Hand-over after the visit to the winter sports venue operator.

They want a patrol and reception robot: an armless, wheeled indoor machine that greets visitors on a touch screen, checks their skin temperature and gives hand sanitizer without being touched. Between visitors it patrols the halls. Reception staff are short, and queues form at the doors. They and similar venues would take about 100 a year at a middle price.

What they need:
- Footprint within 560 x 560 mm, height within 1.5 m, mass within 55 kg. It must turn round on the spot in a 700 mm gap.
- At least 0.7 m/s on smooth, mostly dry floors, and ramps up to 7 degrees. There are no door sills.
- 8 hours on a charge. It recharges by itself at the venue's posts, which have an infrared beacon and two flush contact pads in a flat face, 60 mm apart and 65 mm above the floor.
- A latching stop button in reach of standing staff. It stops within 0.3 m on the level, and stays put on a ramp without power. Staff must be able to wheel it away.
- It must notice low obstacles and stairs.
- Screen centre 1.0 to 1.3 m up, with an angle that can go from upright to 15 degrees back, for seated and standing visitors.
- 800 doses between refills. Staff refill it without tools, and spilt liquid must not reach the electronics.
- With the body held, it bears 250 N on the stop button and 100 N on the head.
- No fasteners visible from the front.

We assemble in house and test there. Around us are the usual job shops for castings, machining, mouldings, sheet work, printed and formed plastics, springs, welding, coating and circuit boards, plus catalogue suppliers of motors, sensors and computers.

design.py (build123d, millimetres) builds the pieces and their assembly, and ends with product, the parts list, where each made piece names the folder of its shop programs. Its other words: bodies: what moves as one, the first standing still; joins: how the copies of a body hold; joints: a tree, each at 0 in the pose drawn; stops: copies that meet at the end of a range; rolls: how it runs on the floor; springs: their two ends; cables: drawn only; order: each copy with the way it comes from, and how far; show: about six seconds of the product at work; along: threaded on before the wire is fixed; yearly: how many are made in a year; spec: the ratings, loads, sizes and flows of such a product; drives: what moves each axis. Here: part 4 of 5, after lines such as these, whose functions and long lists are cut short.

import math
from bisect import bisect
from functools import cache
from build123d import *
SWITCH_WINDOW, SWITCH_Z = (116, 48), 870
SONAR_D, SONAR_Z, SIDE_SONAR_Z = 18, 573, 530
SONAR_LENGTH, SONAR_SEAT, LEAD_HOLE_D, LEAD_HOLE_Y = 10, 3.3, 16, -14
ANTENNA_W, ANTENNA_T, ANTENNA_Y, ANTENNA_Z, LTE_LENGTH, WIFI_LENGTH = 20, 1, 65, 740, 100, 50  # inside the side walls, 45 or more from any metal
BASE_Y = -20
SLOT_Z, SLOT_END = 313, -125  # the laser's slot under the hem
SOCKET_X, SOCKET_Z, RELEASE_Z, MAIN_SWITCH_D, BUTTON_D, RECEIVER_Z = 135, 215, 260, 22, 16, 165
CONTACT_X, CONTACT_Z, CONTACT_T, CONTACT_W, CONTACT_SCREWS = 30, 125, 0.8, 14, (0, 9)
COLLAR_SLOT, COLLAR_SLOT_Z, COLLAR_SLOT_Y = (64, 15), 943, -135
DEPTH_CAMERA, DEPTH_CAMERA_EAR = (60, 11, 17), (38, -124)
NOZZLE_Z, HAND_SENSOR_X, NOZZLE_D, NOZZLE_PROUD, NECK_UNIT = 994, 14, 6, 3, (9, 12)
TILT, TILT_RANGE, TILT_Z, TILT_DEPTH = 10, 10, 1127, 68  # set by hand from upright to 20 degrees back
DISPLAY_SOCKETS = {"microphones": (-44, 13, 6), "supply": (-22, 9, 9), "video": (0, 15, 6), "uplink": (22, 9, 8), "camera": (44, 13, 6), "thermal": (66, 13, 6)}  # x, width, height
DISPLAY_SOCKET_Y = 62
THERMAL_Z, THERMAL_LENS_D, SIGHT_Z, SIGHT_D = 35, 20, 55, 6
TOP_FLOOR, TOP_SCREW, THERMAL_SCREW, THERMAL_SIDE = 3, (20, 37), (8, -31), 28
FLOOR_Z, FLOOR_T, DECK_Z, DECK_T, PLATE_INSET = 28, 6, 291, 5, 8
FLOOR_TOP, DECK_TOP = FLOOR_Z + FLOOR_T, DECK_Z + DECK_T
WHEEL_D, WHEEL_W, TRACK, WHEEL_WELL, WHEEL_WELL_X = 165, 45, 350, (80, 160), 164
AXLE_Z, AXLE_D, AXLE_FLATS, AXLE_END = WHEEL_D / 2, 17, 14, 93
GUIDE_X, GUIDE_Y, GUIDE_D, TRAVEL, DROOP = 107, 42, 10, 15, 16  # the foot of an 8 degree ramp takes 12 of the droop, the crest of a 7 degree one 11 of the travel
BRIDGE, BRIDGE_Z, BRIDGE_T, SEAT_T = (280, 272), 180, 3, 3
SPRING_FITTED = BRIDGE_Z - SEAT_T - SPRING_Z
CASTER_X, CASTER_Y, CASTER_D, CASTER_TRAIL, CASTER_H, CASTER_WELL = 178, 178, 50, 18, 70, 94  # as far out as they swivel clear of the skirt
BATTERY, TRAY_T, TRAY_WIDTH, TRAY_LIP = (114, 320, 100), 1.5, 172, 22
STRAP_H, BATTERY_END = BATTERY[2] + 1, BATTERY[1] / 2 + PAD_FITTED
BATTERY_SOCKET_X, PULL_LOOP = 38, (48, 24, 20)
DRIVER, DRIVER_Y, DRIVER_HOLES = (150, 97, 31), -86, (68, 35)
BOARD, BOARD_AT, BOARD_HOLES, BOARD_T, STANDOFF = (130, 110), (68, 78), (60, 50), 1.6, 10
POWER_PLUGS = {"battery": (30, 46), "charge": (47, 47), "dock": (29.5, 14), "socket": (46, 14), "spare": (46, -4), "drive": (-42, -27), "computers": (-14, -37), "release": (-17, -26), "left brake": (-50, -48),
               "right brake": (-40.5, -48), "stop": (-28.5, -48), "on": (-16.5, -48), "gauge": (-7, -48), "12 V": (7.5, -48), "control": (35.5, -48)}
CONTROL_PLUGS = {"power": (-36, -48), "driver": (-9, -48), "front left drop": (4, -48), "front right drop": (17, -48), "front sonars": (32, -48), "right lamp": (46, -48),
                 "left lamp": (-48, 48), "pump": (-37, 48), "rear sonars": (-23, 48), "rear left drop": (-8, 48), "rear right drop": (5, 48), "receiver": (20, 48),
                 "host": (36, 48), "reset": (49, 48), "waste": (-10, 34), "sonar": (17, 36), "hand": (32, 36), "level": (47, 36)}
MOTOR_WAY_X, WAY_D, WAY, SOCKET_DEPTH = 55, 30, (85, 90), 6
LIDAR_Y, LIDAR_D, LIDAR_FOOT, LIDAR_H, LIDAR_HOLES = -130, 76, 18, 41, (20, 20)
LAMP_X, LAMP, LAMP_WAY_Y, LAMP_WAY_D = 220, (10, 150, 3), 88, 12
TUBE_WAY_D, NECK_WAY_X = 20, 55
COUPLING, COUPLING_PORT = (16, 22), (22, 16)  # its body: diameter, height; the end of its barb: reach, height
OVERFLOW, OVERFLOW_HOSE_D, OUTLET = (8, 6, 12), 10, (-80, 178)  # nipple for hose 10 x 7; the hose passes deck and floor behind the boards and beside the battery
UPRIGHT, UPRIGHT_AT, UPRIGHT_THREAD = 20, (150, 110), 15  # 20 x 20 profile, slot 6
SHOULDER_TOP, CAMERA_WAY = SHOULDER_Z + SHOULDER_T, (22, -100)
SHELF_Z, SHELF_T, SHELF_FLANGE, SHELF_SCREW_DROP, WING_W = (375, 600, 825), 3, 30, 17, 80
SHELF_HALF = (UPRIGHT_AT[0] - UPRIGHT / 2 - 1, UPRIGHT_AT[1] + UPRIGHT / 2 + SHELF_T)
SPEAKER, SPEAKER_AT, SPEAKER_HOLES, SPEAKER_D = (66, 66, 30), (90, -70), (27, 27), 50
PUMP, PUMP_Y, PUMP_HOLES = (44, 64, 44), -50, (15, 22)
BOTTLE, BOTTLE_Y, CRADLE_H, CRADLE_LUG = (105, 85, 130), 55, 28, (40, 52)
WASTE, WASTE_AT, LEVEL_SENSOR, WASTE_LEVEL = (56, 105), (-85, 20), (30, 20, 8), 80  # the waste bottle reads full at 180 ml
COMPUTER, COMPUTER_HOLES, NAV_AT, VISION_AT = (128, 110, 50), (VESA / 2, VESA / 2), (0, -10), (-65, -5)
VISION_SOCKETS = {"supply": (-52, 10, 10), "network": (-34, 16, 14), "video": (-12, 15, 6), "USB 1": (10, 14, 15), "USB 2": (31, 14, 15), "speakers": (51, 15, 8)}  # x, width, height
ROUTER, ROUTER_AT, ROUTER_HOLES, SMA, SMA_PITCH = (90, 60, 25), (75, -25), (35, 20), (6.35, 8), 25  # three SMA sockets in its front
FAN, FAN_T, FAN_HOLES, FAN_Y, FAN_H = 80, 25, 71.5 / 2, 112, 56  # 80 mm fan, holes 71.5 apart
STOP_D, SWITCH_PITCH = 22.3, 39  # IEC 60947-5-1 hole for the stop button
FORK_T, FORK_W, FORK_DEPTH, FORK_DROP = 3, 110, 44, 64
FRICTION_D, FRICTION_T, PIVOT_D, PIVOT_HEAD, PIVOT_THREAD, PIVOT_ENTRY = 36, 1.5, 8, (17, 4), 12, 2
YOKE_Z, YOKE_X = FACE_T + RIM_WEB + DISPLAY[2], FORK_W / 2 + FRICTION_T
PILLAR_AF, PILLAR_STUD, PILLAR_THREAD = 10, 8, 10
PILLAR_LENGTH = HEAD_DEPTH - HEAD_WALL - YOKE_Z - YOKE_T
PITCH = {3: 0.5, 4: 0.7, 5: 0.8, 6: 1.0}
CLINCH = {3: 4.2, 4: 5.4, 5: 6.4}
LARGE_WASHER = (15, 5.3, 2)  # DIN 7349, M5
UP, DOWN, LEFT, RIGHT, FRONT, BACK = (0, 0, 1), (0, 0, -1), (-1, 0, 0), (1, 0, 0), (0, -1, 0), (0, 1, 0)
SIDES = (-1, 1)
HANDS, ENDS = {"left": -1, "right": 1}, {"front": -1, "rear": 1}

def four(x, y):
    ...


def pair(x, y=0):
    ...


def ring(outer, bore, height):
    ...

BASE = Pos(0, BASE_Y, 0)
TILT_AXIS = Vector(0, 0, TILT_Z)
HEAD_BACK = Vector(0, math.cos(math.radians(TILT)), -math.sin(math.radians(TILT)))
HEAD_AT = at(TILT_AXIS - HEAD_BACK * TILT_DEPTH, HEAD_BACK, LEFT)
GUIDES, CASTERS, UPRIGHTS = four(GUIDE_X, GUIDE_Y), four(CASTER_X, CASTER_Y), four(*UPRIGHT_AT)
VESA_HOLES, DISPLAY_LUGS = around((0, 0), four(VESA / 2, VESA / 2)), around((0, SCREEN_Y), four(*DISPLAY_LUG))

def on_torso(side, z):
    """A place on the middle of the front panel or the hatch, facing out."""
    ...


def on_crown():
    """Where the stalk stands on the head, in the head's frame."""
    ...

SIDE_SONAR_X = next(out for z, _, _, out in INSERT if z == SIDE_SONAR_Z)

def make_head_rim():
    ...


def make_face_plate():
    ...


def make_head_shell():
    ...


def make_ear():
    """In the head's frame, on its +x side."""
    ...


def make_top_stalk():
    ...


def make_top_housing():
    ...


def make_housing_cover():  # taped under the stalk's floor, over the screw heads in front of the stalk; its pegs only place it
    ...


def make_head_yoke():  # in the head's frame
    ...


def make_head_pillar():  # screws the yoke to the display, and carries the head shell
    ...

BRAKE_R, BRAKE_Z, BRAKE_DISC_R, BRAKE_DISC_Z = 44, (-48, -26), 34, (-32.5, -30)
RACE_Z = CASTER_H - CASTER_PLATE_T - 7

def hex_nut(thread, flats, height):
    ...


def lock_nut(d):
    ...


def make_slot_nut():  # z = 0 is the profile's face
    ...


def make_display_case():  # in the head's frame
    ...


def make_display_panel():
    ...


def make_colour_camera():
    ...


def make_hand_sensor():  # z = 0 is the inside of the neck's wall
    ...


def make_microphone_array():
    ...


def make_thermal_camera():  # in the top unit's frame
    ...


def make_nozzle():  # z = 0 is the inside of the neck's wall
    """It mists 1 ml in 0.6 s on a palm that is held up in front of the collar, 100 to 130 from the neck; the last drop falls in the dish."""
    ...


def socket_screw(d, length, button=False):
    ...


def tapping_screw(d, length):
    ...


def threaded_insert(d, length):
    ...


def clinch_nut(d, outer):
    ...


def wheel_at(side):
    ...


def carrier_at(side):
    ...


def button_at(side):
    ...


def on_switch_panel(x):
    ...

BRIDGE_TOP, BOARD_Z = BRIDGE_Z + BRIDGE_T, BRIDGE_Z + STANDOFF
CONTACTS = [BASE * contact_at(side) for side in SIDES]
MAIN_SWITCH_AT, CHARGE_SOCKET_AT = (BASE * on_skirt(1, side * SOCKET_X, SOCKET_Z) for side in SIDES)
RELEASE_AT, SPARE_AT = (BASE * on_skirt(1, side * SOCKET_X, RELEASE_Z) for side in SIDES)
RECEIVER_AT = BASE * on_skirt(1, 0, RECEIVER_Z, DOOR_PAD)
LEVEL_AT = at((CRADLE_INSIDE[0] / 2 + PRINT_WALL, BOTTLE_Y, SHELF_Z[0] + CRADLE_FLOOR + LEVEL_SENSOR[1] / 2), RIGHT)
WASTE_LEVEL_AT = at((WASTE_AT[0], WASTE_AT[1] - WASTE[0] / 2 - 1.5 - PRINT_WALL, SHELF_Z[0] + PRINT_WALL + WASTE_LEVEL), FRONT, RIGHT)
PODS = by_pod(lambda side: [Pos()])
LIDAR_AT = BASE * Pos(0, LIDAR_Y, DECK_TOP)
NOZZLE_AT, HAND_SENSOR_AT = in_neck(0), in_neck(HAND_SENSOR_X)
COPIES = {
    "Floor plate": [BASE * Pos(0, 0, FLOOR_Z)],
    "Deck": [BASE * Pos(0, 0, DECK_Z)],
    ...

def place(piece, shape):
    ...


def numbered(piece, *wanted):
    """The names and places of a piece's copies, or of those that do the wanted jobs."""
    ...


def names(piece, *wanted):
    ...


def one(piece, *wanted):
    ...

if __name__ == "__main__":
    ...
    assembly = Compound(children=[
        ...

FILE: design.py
        *place("Lock nut M6", lock_nut(6)),  # Lock nut M6
        *place("Head yoke", make_head_yoke()),  # Head yoke
        *place("Head pillar", make_head_pillar()),  # Head pillar
        *place("Head rim", make_head_rim()),  # Head rim
        *place("Face plate", make_face_plate()),  # Face plate
        *place("Display case", make_display_case()),  # Display case
        *place("Display panel", make_display_panel()),  # Display panel
        *place("Colour camera", make_colour_camera()),  # Colour camera
        *place("Hand sensor", make_hand_sensor()),  # Hand sensor
        *place("Microphone array", make_microphone_array()),  # Microphone array
        *place("Head shell", make_head_shell()),  # Head shell
        *place("Ear", make_ear()),  # Ear
        *place("Top stalk", make_top_stalk()),  # Top stalk
        *place("Top housing", make_top_housing()),  # Top housing
        *place("Housing cover", make_housing_cover()),  # Housing cover
        *place("Thermal camera", make_thermal_camera()),  # Thermal camera
        *place("Nozzle", make_nozzle()),  # Nozzle
        *place("Screw M6x20", socket_screw(6, 20, button=True)),  # Screw M6x20
        *place("Screw M6x16", socket_screw(6, 16, button=True)),  # Screw M6x16
        *place("Screw M5x35", socket_screw(5, 35, button=True)),  # Screw M5x35
        *place("Screw M5x16", socket_screw(5, 16, button=True)),  # Screw M5x16
        *place("Large washer", ring(*LARGE_WASHER)),  # Large washer
        *place("Screw M5x20", socket_screw(5, 20)),  # Screw M5x20
        *place("Screw M5x12", socket_screw(5, 12)),  # Screw M5x12
        *place("Screw M5x14", socket_screw(5, 14, button=True)),  # Screw M5x14
        *place("Lock nut M5", lock_nut(5)),  # Lock nut M5
        *place("Screw M5x8", socket_screw(5, 8, button=True)),  # Screw M5x8
        *place("Slot nut", make_slot_nut()),  # Slot nut
        *place("Screw M4x70", socket_screw(4, 70)),  # Screw M4x70
        *place("Screw M4x10", socket_screw(4, 10, button=True)),  # Screw M4x10
        *place("Screw M4x8", socket_screw(4, 8, button=True)),  # Screw M4x8
        *place("Screw M4x12", socket_screw(4, 12)),  # Screw M4x12
        *place("Stop screw", socket_screw(4, 10)),  # Stop screw
        *place("Lock nut M4", lock_nut(4)),  # Lock nut M4
        *place("Screw M3x25", socket_screw(3, 25)),  # Screw M3x25
        *place("Nut M3", hex_nut(3, 5.5, 2.4)),  # Nut M3
        *place("Screw M3x8", socket_screw(3, 8, button=True)),  # Screw M3x8
        *place("Screw M3x10", socket_screw(3, 10, button=True)),  # Screw M3x10
        *place("Screw M3x6", socket_screw(3, 6, button=True)),  # Screw M3x6
        *place("Fan screw", tapping_screw(4.8, 9.5)),  # Fan screw
        *place("Tapping screw 2.9", tapping_screw(2.9, 9.5)),  # Tapping screw 2.9
        *place("Tapping screw 2.2", tapping_screw(2.2, 6.5)),  # Tapping screw 2.2
        *place("Housing screw", tapping_screw(2.2, 9.5)),  # Housing screw
        *place("Insert M4x8", threaded_insert(4, 8)),  # Insert M4x8
        *place("Insert M3x5", threaded_insert(3, 5)),  # Insert M3x5
        *place("Standoff", ring(CLINCH[3], 3, STANDOFF)),  # Standoff
        *place("Clinch nut M4", clinch_nut(4, 7.9)),  # Clinch nut M4
        *place("Clinch nut M5", clinch_nut(5, 8.7)),  # Clinch nut M5
        *place("Panel nut M16", hex_nut(BUTTON_D, 19, 3)),  # Panel nut M16
        *place("Panel nut M22", hex_nut(MAIN_SWITCH_D, 26, 4)),  # Panel nut M22
    ])


# ---------------------------------------------------------------- what the pieces are
def made(material, finish):
    return {"material": material, "finish": finish}


def bought(name, finish, material, grams, threads=()):
    return {"bought": name, "finish": finish, "material": material, "grams": grams, **({"threads": list(threads)} if threads else {})}


def thread(d, start, end, male=False, pitch=None):
    return {"male": male, "d": d, "pitch": pitch or PITCH[d], "from": list(start), "to": list(end)}


def tapped(d, spots, z=0, depth=None):
    return [thread(d, (x, y, z), (x, y, z + (depth or 2 * d + 1))) for x, y in spots]


def panel_thread(d):
    return [thread(d, (0, 0, 0), (0, 0, -14), True, 1)]


WHITE, BLACK, ANODISED, POWDER, ZINC = "white paint", "black plastic", "aluminium", "black paint", "zinc steel"
STEEL, SHEET_ALU, BAR_ALU = "mild steel S235", "aluminium 5052-H32", "aluminium 6061-T6"
MOTOR = "hub servo motor 6.5 inch 24 V 150 W, 5 N m, with Hall sensors, 1024 line encoder and a spring-applied brake of 3.5 N m, 24 V 6 W"
CASTER, SCANNER, MONITOR = "swivel castor 50 mm, polyurethane, 30 kg", "2D laser scanner 12 m with brushless motor, 5 V 2.5 W", "open frame touch display 10.1 inch 12 V 6 W, with USB hub"

MADE = {
    "Floor plate": made(STEEL, POWDER), "Deck": made(SHEET_ALU, "black paint"), "Deck cover": made("ABS", BLACK), "Bridge plate": made(STEEL, ZINC),
    "Spacer post": made(BAR_ALU, ANODISED), "Guide post": made("hardened shaft steel", "steel"),
    "Spring seat": made("acetal (POM)", "white plastic"), "Wheel spring": made("spring steel", "steel"),
    "Wheel carrier": made(BAR_ALU, ANODISED), "Axle cap": made(STEEL, ZINC), "Caster bracket": made(STEEL, ZINC),
    "Battery tray": made("steel DC01", ZINC), "Battery strap": made("steel DC01", ZINC), "Battery keeper": made(STEEL, ZINC),
    "Power board": made("FR4", "green plastic"), "Control board": made("FR4", "green plastic"),
    "Left skirt": made("ABS", "#26272a plastic"), "Right skirt": made("ABS", "#26272a plastic"),
    "Front strip": made("PA12", "#3c3d42 paint"), "Rear strip": made("PA12", "#3c3d42 paint"),
    "Left sensor pod": made("PA12", "#3c3d42 paint"), "Right sensor pod": made("PA12", "#3c3d42 paint"),
    "Skirt block": made("ABS", BLACK), "Recess plate": made("ABS", "#26272a plastic"),
    "Dock contact": {**made("phosphor bronze", "nickel"), "flexible": True},
    "Upright": made("aluminium 6063-T6", ANODISED), "Bottom shelf": made(SHEET_ALU, POWDER), "Middle shelf": made(SHEET_ALU, ANODISED),
    "Top shelf": made(SHEET_ALU, ANODISED), "Shoulder plate": made(SHEET_ALU, ANODISED),
    "Fan bracket": made(SHEET_ALU, ANODISED), "Switch panel": made(STEEL, POWDER), "Drip cradle": made("PA12", "grey plastic"),
    "Front shell": made("ABS", WHITE), "Rear shell": made("ABS", WHITE), "Front panel": made("ABS", WHITE), "Hatch": made("ABS", WHITE),
    "Side insert": made("ABS", "#101014 plastic"), "Side boss": made("ABS", "white plastic"),
    "Lower panel boss": made("ABS", "white plastic"), "Upper panel boss": made("ABS", "white plastic"),
    "Lower hatch boss": made("ABS", "white plastic"), "Upper hatch boss": made("ABS", "white plastic"),
    "Hatch grip": made("PA12", "grey plastic"), "Shoulder pad": made("PA12", WHITE),
    "Collar": made("PA12", WHITE), "Collar window": made("acrylic", "#101014 plastic"), "Neck": made("PA12", WHITE),
    "Neck flange": made(STEEL, ZINC), "Neck post": made(STEEL, ZINC), "Neck fork": made(STEEL, ZINC),
    "Pivot pin": {**made("stainless steel 303", "stainless steel"), "threads": [thread(6, (0, 0, -2), (0, 0, -PIVOT_THREAD), True)]},
    "Friction washer": made("phosphor bronze", "bronze"), "Head yoke": made("steel DC01", ZINC),
    "Head pillar": {**made(BAR_ALU, ANODISED), "threads": [thread(4, (0, 0, -1.5), (0, 0, -PILLAR_STUD), True), *tapped(4, [(0, 0)], PILLAR_LENGTH, -PILLAR_THREAD)]},
    "Head rim": made("PA12", WHITE), "Head shell": made("ABS", WHITE), "Ear": made("PA12", WHITE),
    "Face plate": made("acrylic", "#0c0e16 plastic"),
    "Top stalk": made("PA12", WHITE), "Top housing": made("PA12", WHITE), "Housing cover": made("PA12", WHITE),
}
BOUGHT = {
    "Motor axle": bought(MOTOR, "steel", "steel C45", 155), "Motor stator": bought(MOTOR, "blackened steel", "electrical steel M400-50A", 690),
    "Motor winding": bought(MOTOR, "copper", "copper", 100), "Motor encoder": bought(MOTOR, "green plastic", "FR4", 15),
    "Inner ring": bought(MOTOR, "steel", "bearing steel 100Cr6", 14), "Outer ring": bought(MOTOR, "steel", "bearing steel 100Cr6", 26),
    "Encoder ring": bought(MOTOR, "dark grey plastic", "ferrite", 15), "Motor magnets": bought(MOTOR, "nickel", "steel", 350),
    "Motor hub": bought(MOTOR, ANODISED, "aluminium A380", 385), "Motor cover": bought(MOTOR, ANODISED, "aluminium A380", 140),
    "Tyre": bought(MOTOR, "dark grey plastic", "polyurethane", 520),
    "Brake magnet": bought(MOTOR, ZINC, "steel", 600), "Brake disc": bought(MOTOR, "blackened steel", "steel", 50),
    "Caster plate": bought(CASTER, ZINC, "steel", 110), "Caster fork": bought(CASTER, ZINC, "steel", 80), "Caster wheel": bought(CASTER, "grey plastic", "polyurethane", 45),
    "Bush": bought("flanged sintered bronze bush DIN 1850 V 10 x 16 x 16", "bronze", "sintered bronze", 17),
    "Buffer": bought("rubber buffer ring 10 x 15 x 6", "black rubber", "rubber NBR", 1),
    "Grommet": bought("nylon cable bushing for a 30 mm hole", BLACK, "PA6", 2),
    "Small grommet": bought("nylon cable bushing for a 20 mm hole", BLACK, "PA6", 1.3),
    "Lamp grommet": bought("nylon cable bushing for a 12 mm hole", BLACK, "PA6", 0.5),
    "Battery": bought("lithium-ion battery 25.9 V 35 Ah, 30 A, with protection board (common plus) and thermistor, a socket of its own for charging, and a pull loop", "#1f5fc0 plastic", "PVC", 6000),
    "Battery pad": bought("EPDM foam strip 70 x 14 x 3, self-adhesive", "black rubber", "EPDM foam", 1),
    "Motor driver": bought("two-channel hub servo driver 24 V, 15 A rated and 30 A peak a channel, RS485", "black paint", "aluminium", 450, tapped(4, four(*DRIVER_HOLES))),
    "Drop sensor": bought("infrared time-of-flight floor sensor, 400 mm, 250 readings a second, 5 V 0.1 W", BLACK, "ABS", 6),
    "Lamp strip": bought("blue LED strip 12 V 1.5 W, self-adhesive", "#3d8bff plastic", "polyimide", 5),
    "Scanner foot": bought(SCANNER, BLACK, "ABS", 110, tapped(3, four(*LIDAR_HOLES))), "Scanner head": bought(SCANNER, BLACK, "ABS", 80),
    "Push button": bought("push button 16 mm, 24 V 2 A", "chrome", "stainless steel 304", 18, panel_thread(BUTTON_D)),
    "Main switch": bought("battery main switch 22 mm, 48 V 50 A", "#b02020 plastic", "PA6", 45, panel_thread(MAIN_SWITCH_D)),
    "Brake release": bought("rotary switch 16 mm, two latching positions, three changeover contacts, 24 V 3 A", BLACK, "PA6", 20, panel_thread(BUTTON_D)),
    "Charge socket": bought("charge socket GX16, 4 poles, 5 A", "chrome", "zinc", 16, panel_thread(BUTTON_D)),
    "Spare socket": bought("socket GX16, 2 poles, 5 A, which the charger's plug doesn't fit", "chrome", "zinc", 16, panel_thread(BUTTON_D)),
    "Dock receiver": bought("infrared dock receiver 16 mm, two sectors, 5 V 0.05 W", BLACK, "ABS", 8, panel_thread(BUTTON_D)),
    "Stop button": bought("emergency stop button 22 mm, latching, two NC contacts, 24 V 3 A", "#d01818 plastic", "PA6", 55, panel_thread(MAIN_SWITCH_D)),
    "Battery gauge": bought("panel battery gauge 16 mm, 24 V 0.2 W", BLACK, "ABS", 10, panel_thread(BUTTON_D)),
    "USB socket": bought("panel socket USB-C 16 mm", BLACK, "ABS", 12, panel_thread(BUTTON_D)),
    "Speaker": bought("box speaker 4 ohm 5 W", BLACK, "ABS", 110, tapped(3, four(*SPEAKER_HOLES))),
    "Pump": bought("diaphragm pump 12 V 5 W, 100 ml a minute at 2.5 bar, with push-in fittings and a 3 bar bypass", "#3a78c8 plastic", "PA6", 190, tapped(3, four(*PUMP_HOLES))),
    "Bottle": bought("HDPE bottle of alcohol-free sanitizer, 1 litre, with vented cap, dip tube and coupling stem", "white plastic", "HDPE", 1000),
    "Waste bottle": bought("HDPE bottle 250 ml, with vented cap and coupling stem", "white plastic", "HDPE", 25),
    "Bottle coupling": bought("quick coupling with thumb latch and shut-off valve, elbow for tube 4 x 2.5", "grey plastic", "acetal (POM)", 6),
    "Drain coupling": bought("quick coupling with thumb latch and shut-off valve, elbow for hose 6 x 4", "grey plastic", "acetal (POM)", 6),
    "Level sensor": bought("capacitive level sensor, self-adhesive, 5 V 0.03 W", BLACK, "ABS", 8),
    "Navigation computer": bought("fanless computer 12 to 36 V 12 W", "dark grey paint", "aluminium", 850, tapped(4, four(*COMPUTER_HOLES))),
    "Vision computer": bought("fanless vision computer 12 to 36 V 15 W, with audio amplifier", "black paint", "aluminium", 850, tapped(4, four(*COMPUTER_HOLES))),
    "Router": bought("4G and Wi-Fi router 12 V 3 W, with three SMA sockets", "dark grey paint", "steel", 180, tapped(3, four(*ROUTER_HOLES))),
    "LTE antenna": bought("flexible LTE antenna 100 x 20, 698 to 2690 MHz, self-adhesive, with RG174 lead and SMA plug", BLACK, "polyimide", 4),
    "Wi-Fi antenna": bought("flexible Wi-Fi antenna 50 x 20, 2.4 and 5 GHz, self-adhesive, with RG174 lead and SMA plug", BLACK, "polyimide", 2),
    "Seam seal": bought("EPDM T profile 10 x 4, self-adhesive, cut to length", "white rubber", "rubber EPDM", 14),
    "Collar seal": bought("closed-cell EPDM foam tape 6 x 3, self-adhesive, cut to length", "black rubber", "EPDM foam", 2),
    "Fan": bought("fan 80 x 25, 12 V 1.2 W", BLACK, "PBT-GF30", 85),
    "Sonar": bought("ultrasonic sensor 18 x 10, 5 V 0.1 W, with an RS485 module in its lead", BLACK, "aluminium", 6),
    "Depth camera": bought("depth camera, USB, 5 V 2 W", BLACK, "aluminium", 25),
    "Display case": bought(MONITOR, ZINC, "steel", 480, tapped(4, VESA_HOLES, YOKE_Z, -8)), "Display panel": bought(MONITOR, "#b4e2f8 plastic", "glass", 220),
    "Colour camera": bought("colour camera module, USB, 5 V 0.8 W", BLACK, "FR4", 6),
    "Hand sensor": bought("sealed infrared time-of-flight sensor 6 mm, beam 20 degrees, set to 130 mm, 5 V 0.1 W", "white plastic", "ABS", 3),
    "Microphone array": bought("array of four microphones, USB, 5 V 0.5 W", BLACK, "FR4", 6),
    "Thermal camera": bought("thermal camera module 256 x 192 with a sighting camera, USB, 5 V 1 W", "#101014 paint", "aluminium", 45, tapped(3, pair(*THERMAL_SCREW), THERMAL_Z - THERMAL_SIDE / 2, 6)),
    "Nozzle": bought("misting nozzle 6 mm, orifice 0.4, cone 30 degrees, with check valve and push-in elbow", "stainless steel", "stainless steel 304", 8),
    "Disc spring": bought("disc spring 20 x 8.2 x 0.7, 470 N as fitted", "blackened steel", "spring steel", 1.4),
    "Corner bracket": bought("corner bracket 28 x 28 x 20 for slot 6, die-cast", ANODISED, "aluminium A380", 12),
    "Slot nut": bought("slot nut M5 for slot 6, with spring ball", ZINC, "steel", 2, tapped(5, [(0, 0)], -0.6, -4.5)),
    "Large washer": bought("heavy washer DIN 7349 M5, 15 x 5.3 x 2", ZINC, "steel", 2.4),
    "Thumb screw": bought("knurled thumb screw DIN 464 M5 x 30", ZINC, "steel", 19, [thread(5, (0, 0, 0), (0, 0, -30), True)]),
    "Locating pin": bought("locating pin 6 x 25 with bullet nose", "stainless steel", "stainless steel 304", 5),
    "Peg sleeve": bought("rubber sleeve 13.2 x 9.6 x 7", "black rubber", "rubber EPDM", 0.5),
    "Panel nut M16": bought("panel nut M16 x 1", "nickel", "brass", 3, [thread(BUTTON_D, (0, 0, 0), (0, 0, 3), pitch=1)]),
    "Panel nut M22": bought("panel nut M22 x 1", "nickel", "brass", 5, [thread(MAIN_SWITCH_D, (0, 0, 0), (0, 0, 4), pitch=1)]),
}
# The screws of the chassis and the frame that have no lock nut are set with medium thread locker.
STANDARD = {
    "Screw M6x20": "ISO7380 M6x20", "Screw M5x35": "ISO7380 M5x35", "Screw M5x16": "ISO7380 M5x16",
    "Screw M6x16": "ISO7380 M6x16", "Screw M5x20": "ISO4762 M5x20", "Screw M5x14": "ISO7380 M5x14", "Screw M5x12": "ISO4762 M5x12", "Screw M5x8": "ISO7380 M5x8", "Screw M4x70": "ISO4762 M4x70",
    "Screw M4x12": "ISO4762 M4x12", "Screw M4x10": "ISO7380 M4x10", "Screw M4x8": "ISO7380 M4x8", "Stop screw": "ISO4762 M4x10", "Screw M3x25": "ISO4762 M3x25",
    "Screw M3x10": "ISO7380 M3x10", "Screw M3x8": "ISO7380 M3x8", "Screw M3x6": "ISO7380 M3x6", "Nut M3": "ISO4032 M3",
    "Fan screw": "TAPPING 4.8x9.5", "Tapping screw 2.9": "TAPPING 2.9x9.5", "Tapping screw 2.2": "TAPPING 2.2x6.5", "Housing screw": "TAPPING 2.2x9.5",
    "Insert M4x8": "INSERT M4x8", "Insert M3x5": "INSERT M3x5", "Standoff": "STANDOFF M3x10",
    "Clinch nut M4": "CLINCH M4", "Clinch nut M5": "CLINCH M5", "Washer": "ISO7089 M6", "Lock nut M4": "ISO10511 M4", "Lock nut M5": "ISO7040 M5", "Lock nut M6": "ISO7040 M6",
}

# ---------------------------------------------------------------- what moves
STATOR_SIDE = ("Motor axle", "Motor stator", "Motor winding", "Motor encoder", "Inner ring", "Brake magnet")
ROTOR_SIDE = ("Outer ring", "Encoder ring", "Motor magnets", "Motor hub", "Motor cover", "Tyre", "Brake disc")
HEAD_PIECES = ("Head yoke", "Head pillar", "Head rim", "Face plate", "Display case", "Display panel", "Colour camera", "Microphone array", "Head shell",
               "Ear", "Top stalk", "Top housing", "Housing cover", "Thermal camera", "Screw M3x25", "Housing screw", "Insert M3x5")


def all_of(pieces, *wanted):
    return [name for piece in pieces for name in names(piece, *wanted)]


def xyz(point):
    return [round(v, 2) for v in Vector(point.position if isinstance(point, Location) else point)]


BODIES = {
    "base": [],
    **{f"{hand} carrier": all_of(("Wheel carrier", "Axle cap", "Screw M5x20", "Buffer", *STATOR_SIDE), hand) + names("Bush", (hand, UP), (hand, DOWN)) for hand in HANDS},
    **{f"{hand} wheel": all_of(ROTOR_SIDE, hand) for hand in HANDS},
    **{f"caster {k + 1} fork": names("Caster fork", k) for k in range(4)},
    **{f"caster {k + 1} wheel": names("Caster wheel", k) for k in range(4)},
    "scanner": names("Scanner head"),
    "head": all_of(HEAD_PIECES) + names("Screw M4x10", "head") + names("Screw M3x6", "display") + names("Tapping screw 2.9", "stalk") + names("Tapping screw 2.2", "modules"),
}
JOINTS = [
    *[{"name": f"{hand} slide", "type": "slide", "on": "base", "moves": f"{hand} carrier", "at": xyz(carrier_at(side)), "axis": UP, "range": [-DROOP, TRAVEL],
       "holds_by": "load"} for hand, side in HANDS.items()],  # the floor holds each wheel up against its springs
    *[{"name": f"{hand} wheel", "type": "hinge", "on": f"{hand} carrier", "moves": f"{hand} wheel", "at": xyz(wheel_at(side)), "axis": RIGHT} for hand, side in HANDS.items()],
    *[{"name": f"caster {k + 1} swivel", "type": "hinge", "on": "base", "moves": f"caster {k + 1} fork", "at": [x, y + BASE_Y, RACE_Z], "axis": UP} for k, (x, y) in enumerate(CASTERS)],
    *[{"name": f"caster {k + 1} wheel", "type": "hinge", "on": f"caster {k + 1} fork", "moves": f"caster {k + 1} wheel", "at": [x, y + BASE_Y + CASTER_TRAIL, CASTER_D / 2], "axis": RIGHT}
      for k, (x, y) in enumerate(CASTERS)],
    {"name": "scan", "type": "hinge", "on": "base", "moves": "scanner", "at": xyz(LIDAR_AT * Pos(0, 0, LIDAR_FOOT)), "axis": UP},
    {"name": "head tilt", "type": "hinge", "on": "base", "moves": "head", "at": xyz(TILT_AXIS), "axis": LEFT, "range": [-TILT_RANGE, TILT_RANGE], "holds_by": ["Friction washer-1", "Head yoke-1"]},
]
STOPS = [
    *[{"joint": f"{hand} slide", "at": -DROOP, "between": [one("Bush", (hand, DOWN)), names("Buffer", "low")[side > 0]]} for hand, side in HANDS.items()],
    *[{"joint": f"{hand} slide", "at": TRAVEL, "between": [one("Buffer", hand), names("Spring seat")[side > 0]]} for hand, side in HANDS.items()],
    *[{"joint": "head tilt", "at": end * TILT_RANGE, "between": ["Head yoke-1", "Stop screw-1"]} for end in SIDES],
]
SPRINGS = [{"copy": name, "from": ["base", xyz(spot * Pos(0, 0, SPRING_FITTED))], "to": [f"{'left' if spot.position.X < 0 else 'right'} carrier", xyz(spot)]}
           for name, spot in numbered("Wheel spring")]


def joined(copies, holders, how):
    """Each copy with its holder, or all of them with one."""
    return [[copy, holder, how] for copy, holder in zip(copies, [holders] * len(copies) if isinstance(holders, str) else holders)]


SKIRTS, SHELLS, STRIPS = {"left": "Left skirt-1", "right": "Right skirt-1"}, {"front": "Front shell-1", "rear": "Rear shell-1"}, {"front": "Front strip-1", "rear": "Rear strip-1"}
SHELVES = ["Bottom shelf-1", "Middle shelf-1", "Top shelf-1"]
PANEL_BOSSES, HATCH_BOSSES = all_of(("Lower panel boss", "Upper panel boss")), all_of(("Lower hatch boss", "Upper hatch boss"))
POD_PIECES = {pod: one("Left sensor pod" if pod in COPIES["Left sensor pod"] else "Right sensor pod", pod) for pod in PODS}
# "press" is a true press fit for the bushes and the rubber sleeves. The knurled inserts are set with heat, the clinch nuts and standoffs
# flow the sheet into their undercut, and the cable bushings snap in with fingers that aren't drawn
JOINS = [
    *[join for hand in HANDS for join in (
        *joined(names("Bush", (hand, UP), (hand, DOWN)), one("Wheel carrier", hand), "press"),
        *joined(names("Skirt block", hand) + names("Recess plate", hand) + [POD_PIECES[f"{end} {hand}"] for end in ENDS], SKIRTS[hand], "glue"),
        *joined(names("Insert M4x8", ("low", hand)) + names("Insert M4x8", ("high", hand)), names("Skirt block", hand), "press"),
        *joined(names("Peg sleeve", hand), [name for name, spot in numbered("Side boss") if spot.position.X * HANDS[hand] > 0], "press"),
        *joined(names("Peg sleeve", hand), one("Side insert", hand), "press"),
        *joined(all_of(("Sonar", "Shoulder pad"), hand), one("Side insert", hand), "glue"))],
    *[join for end in ENDS for join in (
        *joined(all_of(("Side boss", "Skirt block"), end), SHELLS[end], "glue"),
        *joined(names("Insert M4x8", end), names("Skirt block", end), "press"),
        [one("Sonar", end), STRIPS[end], "glue"])],
    *[[one("Sonar", pod), name, "glue"] for pod, name in POD_PIECES.items()],
    *joined(names("Lamp strip"), "Floor plate-1", "glue"),
    ["Battery pad-1", "Battery keeper-1", "glue"],
    ["Deck cover-1", "Deck-1", "glue"],  # double-sided tape under its feet, too thin to draw
    *joined(names("Standoff") + names("Grommet", "bridge"), "Bridge plate-1", "press"),
    *joined(all_of(("Grommet", "Small grommet", "Clinch nut M4"), "deck") + names("Clinch nut M5", "feet"), "Deck-1", "press"),
    *joined(names("Lamp grommet", "floor"), "Floor plate-1", "press"),
    *[join for level, shelf_name in enumerate(SHELVES) for join in joined(all_of(("Grommet", "Small grommet"), level) + names("Clinch nut M4", level, ("wings", level)), shelf_name, "press")],
    [one("Clinch nut M5", "hatch"), SHELVES[1], "press"],
    *joined(names("Clinch nut M4", "neck") + names("Clinch nut M5", "neck", "tops") + all_of(("Grommet", "Small grommet", "Lamp grommet"), "shoulder"), "Shoulder plate-1", "press"),
    [one("Grommet", "fork"), "Neck fork-1", "press"],
    *joined(["Bottle-1", "Waste bottle-1"], "Drip cradle-1", "rests"),
    *joined(["Bottle coupling-1", "Drain coupling-1"], ["Bottle-1", "Waste bottle-1"], "snap"),
    *joined(names("Level sensor"), "Drip cradle-1", "glue"),
    *joined(all_of(("Seam seal", "LTE antenna")), SHELLS["front"], "glue"),
    ["Wi-Fi antenna-1", SHELLS["rear"], "glue"],
    *joined(PANEL_BOSSES + names("Sonar", "panel"), "Front panel-1", "glue"),
    *joined(names("Insert M4x8", "panel"), PANEL_BOSSES, "press"),
    *joined(HATCH_BOSSES + ["Hatch grip-1"], "Hatch-1", "glue"),
    *joined(names("Locating pin"), HATCH_BOSSES, "glue"),
    *joined(["Neck flange-1", "Neck fork-1"], "Neck post-1", "weld"),  # TIG fillets all round
    *joined(["Collar window-1", "Collar seal-1"], "Collar-1", "glue"),
    ["Face plate-1", "Head rim-1", "glue"],  # adhesive transfer tape, too thin to draw
    *joined(names("Insert M3x5"), "Head rim-1", "press"),
    *joined(names("Ear"), "Head shell-1", "glue"),
    ["Housing cover-1", "Top stalk-1", "snap"],  # held by double-sided tape, too thin to draw
    *joined(["Nozzle-1", "Hand sensor-1"], "Neck-1", "glue"),
]


# ---------------------------------------------------------------- order of assembly
def put(copies, way=None, travel=0):
    return [{"put": [copies] if isinstance(copies, str) else copies, **({"from": xyz(way), "travel": travel} if way else {})}]


def drive_in(piece, *wanted, travel=25):
    """Fasteners and fittings, each along its own axis; those that point the same way share a step."""
    steps = {}
    for name, spot in numbered(piece, *wanted):
        steps.setdefault(tuple(round(v, 4) + 0.0 for v in spot.z_axis.direction), []).append(name)
    return [{"put": copies, "from": way, "travel": travel} for way, copies in steps.items()]


def bond(piece, *wanted):
    """Each is pressed into its wall from inside."""
    return [step for name, spot in numbered(piece, *wanted) for step in put(name, -spot.z_axis.direction, 20)]


def group(name, steps, way, travel):
    return [{"group": name, "steps": steps}, *put(f"@{name}", way, travel)]


def fitted(holders, piece, job, way):
    """Blocks or bosses, each given its insert or pin and then brought to the frame."""
    return [step for holder, (name, spot) in zip(holders, numbered(piece, *job))
            for step in group(holder.lower(), [*put(holder), *put(name, spot.z_axis.direction * (-1 if piece == "Locating pin" else 1), 20)], way, 30)]


def lowered(name, end):
    """A strip comes in level, and drops with its pegs into the floor plate."""
    return [{"put": [f"@{name}"], "path": [[0, 0, FLOOR_T + 2], [0, end * 60, 0]]}]


HEAD_UP = (HEAD_AT * on_crown()).z_axis.direction
ORDER = [
    *put("Floor plate-1"), *drive_in("Lamp grommet", "floor"), *put(names("Lamp strip"), DOWN, 10),
    *[step for k in range(4) for step in group(f"caster {k + 1}", [
        *put(names("Caster bracket", k)), *put(all_of(("Caster plate", "Caster fork", "Caster wheel"), k), DOWN, 50), *drive_in("Screw M5x14", k, travel=45),
        *drive_in("Lock nut M5", k, travel=15)], UP, 45)],
    *drive_in("Screw M4x8", "brackets"), *put("Battery tray-1", UP, 50), *put(names("Battery strap"), UP, 30), *drive_in("Screw M4x8", "straps"),
    # the guide posts' screws are tightened when the carriers are on
    *put(names("Guide post"), UP, 20), *put(names("Buffer", "low"), UP, 150),
    *[step for hand in HANDS for step in (*group(f"{hand} drive", [
        *put(names("Wheel carrier", hand)), *drive_in("Bush", (hand, UP), (hand, DOWN)), *put(all_of(STATOR_SIDE + ROTOR_SIDE, hand), UP, 45),
        *put(names("Axle cap", hand), UP, 25), *drive_in("Screw M5x20", hand)], UP, 150), *put(names("Buffer", hand), UP, 80))],
    *drive_in("Large washer", "guide feet"), *drive_in("Screw M5x16", "guide feet"),
    *put(names("Wheel spring"), UP, 80), *put(names("Spring seat"), UP, 60),
    *group("bridge", [*put("Bridge plate-1"), *put(names("Standoff"), DOWN, 15), *drive_in("Grommet", "bridge"), *put("Motor driver-1", UP, 20), *drive_in("Screw M4x10", "driver")], UP, 30),
    *drive_in("Large washer", "bridge"), *drive_in("Screw M5x16", "bridge"), *put(["Power board-1", "Control board-1"], UP, 20), *drive_in("Screw M3x6", "boards"),
    *put(names("Spacer post"), UP, 200), *drive_in("Screw M6x20"),
    *group("frame", [
        *put("Upright-1"),
        *group("sanitizer shelf", [
            *put(SHELVES[0]), *drive_in("Grommet", 0), *put(names("Speaker") + ["Pump-1", "Drip cradle-1"], UP, 20), *drive_in("Level sensor", travel=10),
            *drive_in("Screw M3x8", "speakers", "pump"), *drive_in("Tapping screw 2.9", "cradle")], RIGHT, 40),
        *group("navigation shelf", [
            *put(SHELVES[1]), *drive_in("Clinch nut M4", 1, ("wings", 1)), *drive_in("Clinch nut M5", "hatch"), *put(all_of(("Grommet", "Small grommet"), 1), UP, 25),
            *put("Navigation computer-1", UP, 20), *drive_in("Screw M4x10", "navigation"),
            *put("Fan bracket-1", UP, 20), *drive_in("Screw M4x8", "fan"), *put("Fan-1", UP, 90), *drive_in("Fan screw")], RIGHT, 40),
        *group("vision shelf", [
            *put(SHELVES[2]), *drive_in("Clinch nut M4", 2, ("wings", 2)), *put(all_of(("Grommet", "Small grommet"), 2), UP, 25), *put(["Vision computer-1", "Router-1"], UP, 20),
            *drive_in("Screw M4x10", "vision"), *drive_in("Screw M3x8", "router"), *put("Switch panel-1", UP, 20), *drive_in("Screw M4x10", "switches"),
            *drive_in("Stop button", travel=45), *drive_in("Panel nut M22", "stop", travel=42), *put(["Battery gauge-1", "USB socket-1"], BACK, 30),
            *drive_in("Panel nut M16", "switches")], RIGHT, 40),
        *put("Upright-3", LEFT, 40), *put(["Upright-2", "Upright-4"], RIGHT, 40),
        *drive_in("Screw M5x35", travel=40), *drive_in("Large washer", 0, 1, 2, travel=15), *drive_in("Lock nut M5", *[("shelf", level) for level in range(3)], travel=15),
        *put(names("Slot nut", "feet"), DOWN, 30), *put(names("Slot nut", "tops"), UP, 30),
        *group("deck", [
            *put("Deck-1"), *drive_in("Clinch nut M4", "deck"), *drive_in("Clinch nut M5", "feet"), *put(all_of(("Grommet", "Small grommet"), "deck"), UP, 25),
            *put(["Scanner foot-1", "Scanner head-1"], UP, 20), *drive_in("Screw M3x10", "scanner")], DOWN, 30),
        *drive_in("Screw M6x16", "upright feet"), *put(names("Corner bracket", "feet"), UP, 20), *drive_in("Screw M5x12", "feet"), *drive_in("Screw M5x8", "feet")], UP, 30),
    *drive_in("Screw M6x16", "deck"),
    *group("shoulder", [*put("Shoulder plate-1"), *drive_in("Clinch nut M4", "neck"), *drive_in("Clinch nut M5", "neck", "tops"), *drive_in("Small grommet", "shoulder"),
                        *drive_in("Lamp grommet", "shoulder"), *drive_in("Grommet", "shoulder")], UP, 20), *drive_in("Screw M6x16", "shoulder"),
    *put(names("Corner bracket", "tops"), DOWN, 20), *drive_in("Screw M5x12", "tops"), *drive_in("Screw M5x8", "tops"),
    *group("neck post", [*put("Neck flange-1"), *put("Neck post-1", UP, 10), *put("Neck fork-1", UP, 10), *drive_in("Grommet", "fork")], UP, 20), *drive_in("Screw M5x12", "neck"),
    # The frame is the covers' jig: blocks and bosses are screwed to it while it stands open, and each cover is bonded on them, shimmed to its seams, with gap-filling methacrylate.
    *[step for hand, side in HANDS.items() for step in fitted(names("Skirt block", hand), "Insert M4x8", [("low", hand), ("high", hand)], (side, 0, 0))],
    *drive_in("Screw M4x12", "skirt feet"), *drive_in("Screw M4x10", "skirt tops"),
    *[step for name, end in ENDS.items() for step in fitted(names("Skirt block", name), "Insert M4x8", [name], DOWN)], *drive_in("Screw M4x10", "hem"),
    *drive_in("Side boss"), *drive_in("Screw M4x12", "wings"), *drive_in("Peg sleeve"),
    *fitted(PANEL_BOSSES, "Insert M4x8", ["panel"], FRONT), *drive_in("Screw M4x10", "panel"),
    {"group": "front strip", "steps": [*put("Front strip-1"), *bond("Sonar", "front")]}, *lowered("front strip", -1), *drive_in("Screw M4x12", "front"),
    {"put": ["Deck cover-1"], "path": [[0, 0, SLOT_Z - DECK_TOP + 3], [0, -150, 0]]},
    *[step for hand, side in HANDS.items() for step in group(f"{hand} skirt", [
        *put(SKIRTS[hand]),
        *[step for name, end in ENDS.items() for step in group(f"{name} {hand} pod", [
            *put(POD_PIECES[f"{name} {hand}"]), *bond("Sonar", f"{name} {hand}"), *drive_in("Drop sensor", f"{name} {hand}"), *drive_in("Tapping screw 2.9", f"{name} {hand}")], (0, -end, 0), 20)],
        *bond("Recess plate", hand), *drive_in("Push button", hand, travel=35), *drive_in("Panel nut M16", hand, travel=35),
        *(drive_in("Main switch", travel=40) + drive_in("Panel nut M22", "main", travel=40) + drive_in("Brake release", travel=35) + drive_in("Panel nut M16", "release", travel=35)
          if side < 0 else drive_in("Charge socket") + drive_in("Panel nut M16", "socket") + drive_in("Spare socket") + drive_in("Panel nut M16", "spare"))],
        (side, 0, 0), 260)],
    # the antennas' leads are screwed on the router through the front panel's opening
    *group("front shell", [*put(SHELLS["front"]), *put(names("Seam seal"), BACK, 15), *drive_in("LTE antenna", travel=10)], FRONT, 200),
    *group("rear shell", [*put(SHELLS["rear"]), *drive_in("Wi-Fi antenna", travel=10)], BACK, 200),
    *[step for hand, side in HANDS.items() for step in group(f"{hand} insert", [
        *put(names("Side insert", hand)), *bond("Sonar", hand), *put(names("Shoulder pad", hand), (side, 0, 0), 15)], (side, 0, 0), 60)],
    *group("front panel", [*put("Front panel-1"), *bond("Sonar", "panel")], FRONT, 90),
    *group("collar", [*put("Collar-1"), *put("Collar seal-1", DOWN, 70), *put("Collar window-1", FRONT, 15), *put("Depth camera-1", DOWN, 40),
                      *drive_in("Tapping screw 2.2", "depth")], UP, 240),
    *group("neck", [*put("Neck-1"), *bond("Nozzle"), *bond("Hand sensor")], UP, 190), *drive_in("Screw M4x70", travel=115),
    *group("face", [
        *put("Head rim-1"), *drive_in("Insert M3x5", travel=10),
        *put(["Display case-1", "Display panel-1"], HEAD_BACK, 30), *drive_in("Screw M3x6", "display"),
        *put(["Colour camera-1", "Microphone array-1"], HEAD_BACK, 25), *drive_in("Tapping screw 2.2", "modules"),
        *put("Face plate-1", -HEAD_BACK, 10), *put("Head yoke-1", HEAD_BACK, 10), *drive_in("Head pillar", travel=15)], FRONT, 150),
    *put(names("Friction washer"), UP, 70), *drive_in("Disc spring"), *drive_in("Pivot pin"), *drive_in("Washer", travel=15), *drive_in("Lock nut M6", travel=15),
    *put(names("Lock nut M4"), BACK, 70), *drive_in("Stop screw", travel=15),
    *group("head shell", [
        *put("Head shell-1"), *[step for hand, side in HANDS.items() for step in put(names("Ear", hand), (side, 0, 0), 15)],
        *group("top unit", [
            *put("Top stalk-1"), *put("Thermal camera-1", UP, 10), *drive_in("Screw M3x25", travel=30),
            *put("Top housing-1", UP, 70), *drive_in("Housing screw"), *put("Housing cover-1", DOWN, 15)], HEAD_UP, 20),
        *drive_in("Tapping screw 2.9", "stalk", travel=15)], HEAD_BACK, 150),
    *drive_in("Screw M4x10", "head"),
    # what is changed in service goes in last: the battery through the rear strip's opening, the bottles through the hatch
    *put("Battery-1", BACK, 430), *group("keeper", [*put("Battery keeper-1"), *put("Battery pad-1", FRONT, 10)], BACK, 110), *drive_in("Screw M4x8", "keeper"),
    {"group": "rear strip", "steps": [*put("Rear strip-1"), *bond("Sonar", "rear"), *drive_in("Dock receiver"), *drive_in("Panel nut M16", "receiver"),
                                      *drive_in("Dock contact"), *drive_in("Screw M3x10", "contacts"), *drive_in("Nut M3")]},
    *lowered("rear strip", 1), {"put": names("Screw M4x12", "rear"), "path": [[0, 0, 60], [0, 80, 0]]},  # through the hatch's opening, in which the driver stands upright

    {"put": ["Waste bottle-1"], "path": [[0, 0, CRADLE_H], [-WASTE_AT[0], 0, 0], [0, 210, 0]]}, *put("Drain coupling-1", UP, 15),
    {"put": ["Bottle-1"], "path": [[0, 0, CRADLE_H - 2], [0, 180, 0]]}, *put("Bottle coupling-1", UP, 15),
    *fitted(HATCH_BOSSES, "Locating pin", [], BACK), *put("Hatch grip-1", BACK, 60), *drive_in("Thumb screw", travel=60), *put("Hatch-1", BACK, 70),
]

# ---------------------------------------------------------------- cables and tubes
# A sheathed lead has as many cores as its plug. Leads end in keyed plugs, and the looms are tied every 150 and at each bushing; plugs and ties aren't drawn
BEND = 3.5  # radius of a bend, in diameters
POLE = 3.6  # half the pitch of an XT60 plug
LANE_PITCH, PLUG_Z, LOOM_Z, CROSS_Z, NECK_Z = 6.5, BOARD_Z + BOARD_T, 240, 550, 898
RED, BLUE, GREY, YELLOW, CLEAR_TUBE = "#c01818 rubber", "#2050b0 rubber", "grey rubber", "#d0b020 rubber", "#dfe8ea rubber"


def lead(d, finish, *corners, start=("base", 0), end=("base", 0)):
    """A cable through corners, each rounded. start and end name the body that carries so many corners at that end."""
    points, through = [Vector(corner) for corner in corners], []
    bodies = [start[0]] * start[1] + ["base"] * (len(points) - start[1] - end[1]) + [end[0]] * end[1]
    ways = [(b - a).normalized() for a, b in zip(points, points[1:])]
    for body, corner, before, after in zip(bodies[1:], points[1:], ways, ways[1:]):
        half = math.radians(before.get_angle(after)) / 2
        reach, middle = BEND * d * math.tan(half), corner + (after - before).normalized() * BEND * d * (1 / math.cos(half) - 1)
        through += [(body, corner - before * reach, before), *[(body, middle, before + after)] * (half > 0.3), (body, corner + after * reach, after)]
    through = [(bodies[0], points[0], ways[0]), *through, (bodies[-1], points[-1], ways[-1])]
    return {"d": d, "finish": finish, "through": [[body, xyz(point), xyz(way.normalized())] for body, point, way in through]}


def twin(*corners):
    """A red and a black core side by side."""
    return [lead(1.5, finish, *[Vector(corner) + Vector(shift, shift, 0) for corner in corners]) for finish, shift in ((RED, -0.8), ("black rubber", 0.8))]


def plug(name, z=LOOM_Z, shift=0, back=0):
    """From a plug on either board, straight up to z."""
    side, (x, y) = (-1, POWER_PLUGS[name]) if name in POWER_PLUGS else (1, CONTROL_PLUGS[name])
    return [(side * BOARD_AT[0] + x + shift, BASE_Y + BOARD_AT[1] + y + back, height) for height in (PLUG_Z, z)]


def lane(side, k, *heights):
    """One of nine places in the grommets: power rises on the left, data on the right."""
    return [(side * (WAY[0] + (k % 3 - 1) * LANE_PITCH), WAY[1] + (k // 3 - 1) * LANE_PITCH, z) for z in heights]


def riser(name, k, z, shift=0):
    return [*plug(name, PLUG_Z + 28, shift), *lane(-1 if name in POWER_PLUGS else 1, k, DECK_Z - 18, z)]


def port(unit, size, x, out=24, rise=0):
    """Into the socket at x in the back of a cased unit, from so far behind it."""
    return [(COPIES[unit][0] * Pos(x, size[1] / 2 + y, size[2] * 0.4 + rise)).position for y in (out, -SOCKET_DEPTH)]


def behind(spot, length, out=22, shift=0):
    """Onto the terminals of a switch or sensor of that length, from so far behind them."""
    return [(spot * Pos(shift, 0, -length - z)).position for z in (out, 0)]


def in_head(*points):
    return [(HEAD_AT * Pos(*point)).position for point in points]


def in_base(x, y, z):
    return (x, y + BASE_Y, z)


def up_neck(x, y, z=NECK_Z):
    return [(x, y, z), (x, y, TILT_Z - FORK_DROP + 10)]


def to_display(socket, out):
    return in_head(*[(DISPLAY_SOCKETS[socket][0], DISPLAY_SOCKET_Y, z) for z in (out, YOKE_Z - SOCKET_DEPTH)])


def to_vision(socket, out, rise=0):
    return port("Vision computer", COMPUTER, VISION_SOCKETS[socket][0], out, rise)


def into_neck(side):
    """Up beside the neck post, to the level of the nozzle."""
    return [(side * (NECK_WAY_X - 1), 0, z) for z in (NECK_Z + 4, NOZZLE_Z)]


def from_coupling(cap, out):
    return [(cap * Pos(0, -COUPLING_PORT[0] - y, COUPLING_PORT[1])).position for y in (0, out)]


def to_level_sensor(spot):
    return [(spot * Pos(0, LEVEL_SENSOR[1] / 2 + y, LEVEL_SENSOR[2] / 2)).position for y in (12, 0)]


def coax(spot, length, k, *corners):
    """Up from an antenna, past corners, and on the router's socket k."""
    side, z = math.copysign(1, spot.position.X), ROUTER_Z + 6 * (k + 2)
    foot, socket = (spot * Pos(0, -side * length / 2, ANTENNA_T + 1.4)).position, COPIES["Router"][0] * Pos(k * SMA_PITCH, -ROUTER[1] / 2 - SMA[1], 0.4 * ROUTER[2])
    return lead(2.8, "black rubber", foot, (foot.X - side * 10, foot.Y, z), *[(*corner, z) for corner in corners], (socket * Pos(0, -14, 0)).position, socket.position)


def raised(point, z):
    return (*tuple(point)[:2], z)


def motor_lead(hand, side):
    """Out of the axle, through a loop for the slide's travel, and up to the driver."""
    x, driver = side * (BATTERY[0] / 2 + 8), port("Motor driver", DRIVER, side * MOTOR_WAY_X, -DRIVER_Y - DRIVER[1] / 2)
    return lead(5, "black rubber", (side * (TRACK / 2 - AXLE_END + 5), BASE_Y, AXLE_Z), (x, BASE_Y, AXLE_Z), (x, BASE_Y + 55, AXLE_Z), (x, BASE_Y + 55, 148), raised(driver[0], 148), *driver,
                start=(f"{hand} carrier", 2))


def brake_lead(hand, side):
    """Back from the brake, in a loop for the slide's travel, and up past the bridge."""
    x, edge, z = side * (TRACK / 2 + BRAKE_Z[0] + 8), side * (BRIDGE[0] / 2 + 7), LOOM_Z - 7
    ends = plug(f"{hand} brake", z)[::-1]
    return lead(3, "black rubber", in_base(x, BRAKE_R, AXLE_Z), in_base(x, 100, AXLE_Z), in_base(edge, 95, 150), in_base(edge, 60, BRIDGE_TOP + 5), in_base(edge, 8, z),
                in_base(ends[0][0], 8, z), *ends, start=(f"{hand} carrier", 2))


def pod_leads(name, hand):
    """From a pod's sonar and drop sensor, inside the spacer posts and up to the control board."""
    pod, side, end = f"{name} {hand}", HANDS[hand], ENDS[name]
    return [lead(2, GREY, *behind(spot, length, 14)[::-1], in_base(side * x, end * (BRIDGE[1] / 2 + 14), BRIDGE_TOP), in_base(side * x, end * (BRIDGE[1] / 2 + 14), z), *plug(socket, z, shift)[::-1])
            for spot, length, x, z, socket, shift in ((COPIES["Sonar"][pod][0], SONAR_LENGTH, 152, LOOM_Z + 31, f"{name} sonars", 3 * side),
                                                      (COPIES["Drop sensor"][pod][0] * Rot(180, 0, 0), 12, 148, LOOM_Z + 27, f"{pod} drop", 0))]


def side_sonar(side):
    x = side * (SIDE_SONAR_X - 6)
    return [(side * UPRIGHT_AT[0], LEAD_HOLE_Y, SIDE_SONAR_Z), (x, LEAD_HOLE_Y, SIDE_SONAR_Z), (x, 3 - SONAR_D / 2, SIDE_SONAR_Z)]


def over_and_into(ends, z):
    return [raised(ends[0], z), *ends]


NAV_Z, VISION_Z, ROUTER_Z = SHELF_Z[1] + 0.4 * COMPUTER[2], SHELF_Z[2] + 0.4 * COMPUTER[2], SHELF_Z[2] + 0.4 * ROUTER[2]
WASTE_LEVEL_LEAD = to_level_sensor(WASTE_LEVEL_AT)
PUMP_PORTS = [(x, PUMP_Y + y, SHELF_Z[0] + PUMP[2] + 10) for x, y in pair(10, 11 - PUMP[1] / 2)]
TO_HEAD, OVERFLOW_Z = ("head", 2), SHELF_Z[0] - OVERFLOW[2] - BEND * OVERFLOW_HOSE_D

# Rails
#   25.9 V, 30 A   battery, by the main switch (4 mm2) to the power board's 30 A fuse
#   29.4 V, 4 A    charging: dock or socket, each behind a diode, by a 7.5 A fuse to the battery's own charge socket, so that it charges with the main switch off.
#                  Its return is kept apart from the ground, so that the pack's protection board can cut the charge in its own minus lead
#   25.9 V, 1.5 A  from the plus of that socket, which the main switch doesn't break, by a fuse of its own to the brake release switch
#   24 V, 0.5 A    from the spare socket to the same switch, when the pack is flat; a diode in each of the two feeds keeps the spare battery off the pack
#   25.9 V drive   two 30 A relays in series, to the driver (2 x 4 mm2); the first precharges it through 22 ohm, and the second closes when its bus has risen.
#                  Each motor's phases take 6.3 A at 5 N m and 15 A at 12 N m, which draws 20 A from this rail for both at full speed
#   25.9 V, 7.5 A  a fuse of its own and a latch, which the left button sets and the control board drops once the computers are down:
#                  both computers (0.75 mm2), gauge, relay coils, brakes and converters; 2.7 A or 70 W in all, with the converters' loss.
#                  With 20 W for the drive, 90 % of the pack's 906 Wh last 9 h; the robot then docks or shuts down, and the last tenth is left for the brake release
#   12 V, 3 A      first converter on the power board: display 0.5 A, router 0.25 A, fan 0.1 A
#   12 V, 3 A      second converter: by the control board pump 0.4 A, lamps 0.25 A
#   5 V, 3 A       converter on the control board: its 3.3 V logic, sonars and other sensors, 0.4 A
# Drivers and inputs
#   hub motors, their Hall sensors and encoders   the driver's two channels, one hybrid cable each; it talks RS485 to the control board, and is set to 1 m/s2.
#                 Downhill, which its inertial sensor shows, the control board halves the speed to 0.4 m/s
#                 The MOSFETs for the brakes, both relays and the latch get 12 V on their gates, from two gate drivers on the control board
#   brake release   turned to push, it puts both brakes straight across the pack, past main switch, stop button, MOSFET and controller, and breaks the first relay's coil:
#                   the robot can then be wheeled by hand with about 10 N, and can't drive
#   stop button   one NC contact feeds the first relay's coil, the other the second relay's and both brakes; the control board reads both and stops the pump; the right button resets.
#                 The board also reads the driver's bus, and won't start over a welded relay
#   charge socket   the charger's plug bridges its third and fourth pole, which holds the first relay open;  dock contacts   sensed ahead of their diode, by an optocoupler
#   pump, lamps   MOSFETs on the control board;  sonars   its second RS485 port;  drop, hand and level sensors, dock receiver, right button   its inputs.
#                 A stair under a drop sensor stops the drives and drops the brakes.
#                 An empty bottle or a full waste bottle stops the pump and calls the staff.
#                 A knock shows in its inertial sensor and in the motors' current, and stops the drives
#   control board, laser scanner   USB of the navigation computer;  depth camera, speakers, service socket, the display's video and its hub's uplink   the vision computer
#   colour and thermal camera, microphones, touch   the display's USB hub;  fan, router   12 V;  both computers   Ethernet to the router;  two LTE antennas and one for Wi-Fi   its SMA sockets
#   battery's thermistor   its own protection board
#   both RS485 ports have a TVS array at each plug. The leads of the driver's bus, the control board's USB and both side buttons end in JST PH plugs, which fit no socket with a supply
CABLES = [
    # base: supply and drives
    lead(4, RED, *port("Battery", BATTERY, -BATTERY_SOCKET_X - POLE, 38)[::-1], in_base(-50, BATTERY_END + 36, 150), in_base(-65, 150, SOCKET_Z - 25), in_base(-122, 150, SOCKET_Z - 14),
         *behind(MAIN_SWITCH_AT, 34, 16, 4)),
    lead(4, RED, *behind(MAIN_SWITCH_AT, 34, 42, -4)[::-1], in_base(-85, 150, LOOM_Z), *plug("battery", shift=-POLE)[::-1]),
    lead(4, "black rubber", *over_and_into(port("Battery", BATTERY, POLE - BATTERY_SOCKET_X, 42), LOOM_Z - 8)[::-1], *plug("battery", LOOM_Z - 8, POLE)[::-1]),
    *[lead(4, finish, *plug("drive", LOOM_Z + 2 + x, back=-x), *over_and_into(port("Motor driver", DRIVER, x - 22, 30 + x), LOOM_Z + 2 + x)) for finish, x in ((RED, -POLE), ("black rubber", POLE))],
    *[motor_lead(hand, side) for hand, side in HANDS.items()],
    *[brake_lead(hand, side) for hand, side in HANDS.items()],
    lead(5, GREY, *behind(RELEASE_AT, 30, 48)[::-1], *plug("release", PLUG_Z + 23)[::-1]),
    # base: charging
    lead(4, YELLOW, *port("Battery", BATTERY, BATTERY_SOCKET_X, 38)[::-1], in_base(BATTERY_SOCKET_X, BATTERY_END + 36, BRIDGE_Z - 20), in_base(-10, 160, LOOM_Z - 14), *plug("charge", LOOM_Z - 14)[::-1]),
    *[lead(2.5, finish, *behind(contact, 10 - CONTACT_T, 45)[::-1], in_base(side * CONTACT_X / 2, 172, LOOM_Z + 10), *plug("dock", LOOM_Z + 10, 2.5 * side)[::-1])
      for contact, finish, side in zip(CONTACTS, (RED, "black rubber"), SIDES)],
    lead(4, "black rubber", *behind(CHARGE_SOCKET_AT, 20, 30)[::-1], in_base(20, 145, LOOM_Z), *plug("socket")[::-1]),
    lead(3, "black rubber", *behind(SPARE_AT, 20, 30)[::-1], in_base(20, 145, LOOM_Z + 20), *plug("spare", LOOM_Z + 20)[::-1]),
    # base: signals
    lead(6, GREY, *plug("control", LOOM_Z - 16), *plug("power", LOOM_Z - 16)[::-1]),
    lead(3, BLUE, *plug("driver", LOOM_Z - 14), *over_and_into(port("Motor driver", DRIVER, 10), LOOM_Z - 14)),
    *[cable for end in ENDS for hand in HANDS for cable in pod_leads(end, hand)],
    *[lead(2, GREY, *behind(COPIES["Sonar"][end][0], SONAR_LENGTH, 14)[::-1], in_base(20, side * 175, LOOM_Z + 5), *plug(f"{end} sonars", LOOM_Z + 5)[::-1]) for end, side in ENDS.items()],
    lead(3, GREY, *behind(RECEIVER_AT, 18, 25)[::-1], in_base(60, 175, LOOM_Z - 20), *plug("receiver", LOOM_Z - 20)[::-1]),
    *[core for hand, side in HANDS.items() for core in twin(
        in_base(side * LAMP_X, LAMP[1] / 2, FLOOR_Z - 1.5), *[in_base(side * LAMP_X, LAMP_WAY_Y + 1, z) for z in (FLOOR_Z - 4, LOOM_Z + 15)], *plug(f"{hand} lamp", LOOM_Z + 15)[::-1])],
    *[lead(3, GREY, *behind(BASE * button_at(side), 26, 50)[::-1], *plug(name, LOOM_Z + 22)[::-1]) for name, side in (("on", -1), ("reset", 1))],
    # power, up the left grommets
    lead(4, RED, *riser("computers", 1, NAV_Z, -4), *port("Navigation computer", COMPUTER, -50, 20)),
    lead(4, RED, *riser("computers", 8, VISION_Z, 4), *to_vision("supply", 16)),
    *twin(*riser("12 V", 6, SHELF_Z[1] + FAN_H, -5), (-FAN / 2, WAY[1] + LANE_PITCH, SHELF_Z[1] + FAN_H)),
    lead(3, YELLOW, *riser("12 V", 0, NECK_Z - 12), *over_and_into(port("Router", ROUTER, -32), NECK_Z - 12)),
    lead(3, YELLOW, *riser("12 V", 2, NECK_Z - 5, 5), *up_neck(7, -2, NECK_Z - 5), *to_display("supply", 52), end=TO_HEAD),
    lead(4, RED, *riser("stop", 3, SWITCH_Z), *behind(on_switch_panel(0), 40, 22)),
    lead(2.5, GREY, *riser("gauge", 7, SWITCH_Z + 8), *behind(on_switch_panel(-SWITCH_PITCH), 22)),
    # data, up the right grommets
    lead(3.5, "black rubber", *riser("host", 4, NAV_Z + 4), *port("Navigation computer", COMPUTER, 48, 18, 4)),
    lead(3.5, "black rubber", *[(LIDAR_AT * Pos(0, LIDAR_D / 2 + y, 12)).position for y in (0, 20)], *lane(1, 0, DECK_TOP + 12, NAV_Z - 3), *port("Navigation computer", COMPUTER, 25, 20, -3)),
    *twin(*riser("pump", 1, SHELF_Z[0] + 45), *[(x, PUMP_Y + PUMP[1] / 2 + y, SHELF_Z[0] + 32) for x, y in ((WAY[0] - 10, 16), (0, 16), (0, 0))]),
    lead(2, GREY, *riser("level", 7, SHELF_Z[0] + 34), *to_level_sensor(LEVEL_AT)),
    lead(2, GREY, *riser("waste", 8, WASTE_LEVEL_LEAD[0].Z), (WAY[0] - 15, *tuple(WASTE_LEVEL_LEAD[0])[1:]), *WASTE_LEVEL_LEAD),
    lead(2, GREY, *riser("hand", 6, NECK_Z + 4), *into_neck(1), *behind(HAND_SENSOR_AT, NECK_UNIT[1], 9)),
    lead(2, GREY, *riser("sonar", 3, CROSS_Z, -2.5), (20, -SHELF_HALF[1] - 15, CROSS_Z), *behind(on_torso(-1, SONAR_Z), SONAR_LENGTH)),
    lead(2, GREY, *riser("sonar", 5, SIDE_SONAR_Z), *side_sonar(1)),
    lead(2, GREY, *riser("sonar", 2, SIDE_SONAR_Z, 2.5), (WAY[0], 0, SIDE_SONAR_Z), *side_sonar(-1)),
    *[lead(2.5, "black rubber", (side * SPEAKER_AT[0], SPEAKER_AT[1] + SPEAKER[1] / 2 - SOCKET_DEPTH, SHELF_Z[0] + 12), (side * SPEAKER_AT[0], -24, SHELF_Z[0] + 12),
           (side * (WAY[0] + 25), -24, CROSS_Z + 10), *lane(side, 5 if side < 0 else 8, CROSS_Z + 10, VISION_Z + 3 * side), *to_vision("speakers", 32, 2 * side)) for side in SIDES],
    lead(4, BLUE, *over_and_into(port("Navigation computer", COMPUTER, 0), SHELF_Z[1] + 120)[::-1], *lane(1, 7, SHELF_Z[2] - 40, ROUTER_Z + 18), *port("Router", ROUTER, 16)),
    lead(4, BLUE, *to_vision("network", 22)[::-1], (ROUTER_AT[0] - 30, 60, VISION_Z - 10), *port("Router", ROUTER, -8)),
    lead(3.5, "black rubber", *behind(on_switch_panel(SWITCH_PITCH), 24, 30)[::-1], *to_vision("USB 2", 30, 4)),
    lead(3, "black rubber", (CAMERA_WAY[0], COLLAR_SLOT_Y + 2 + DEPTH_CAMERA[1], COLLAR_SLOT_Z - 4), *[(*CAMERA_WAY, z) for z in (COLLAR_SLOT_Z - 4, NECK_Z - 8)],
         *over_and_into(to_vision("USB 1", 22, -4), NECK_Z - 8)),
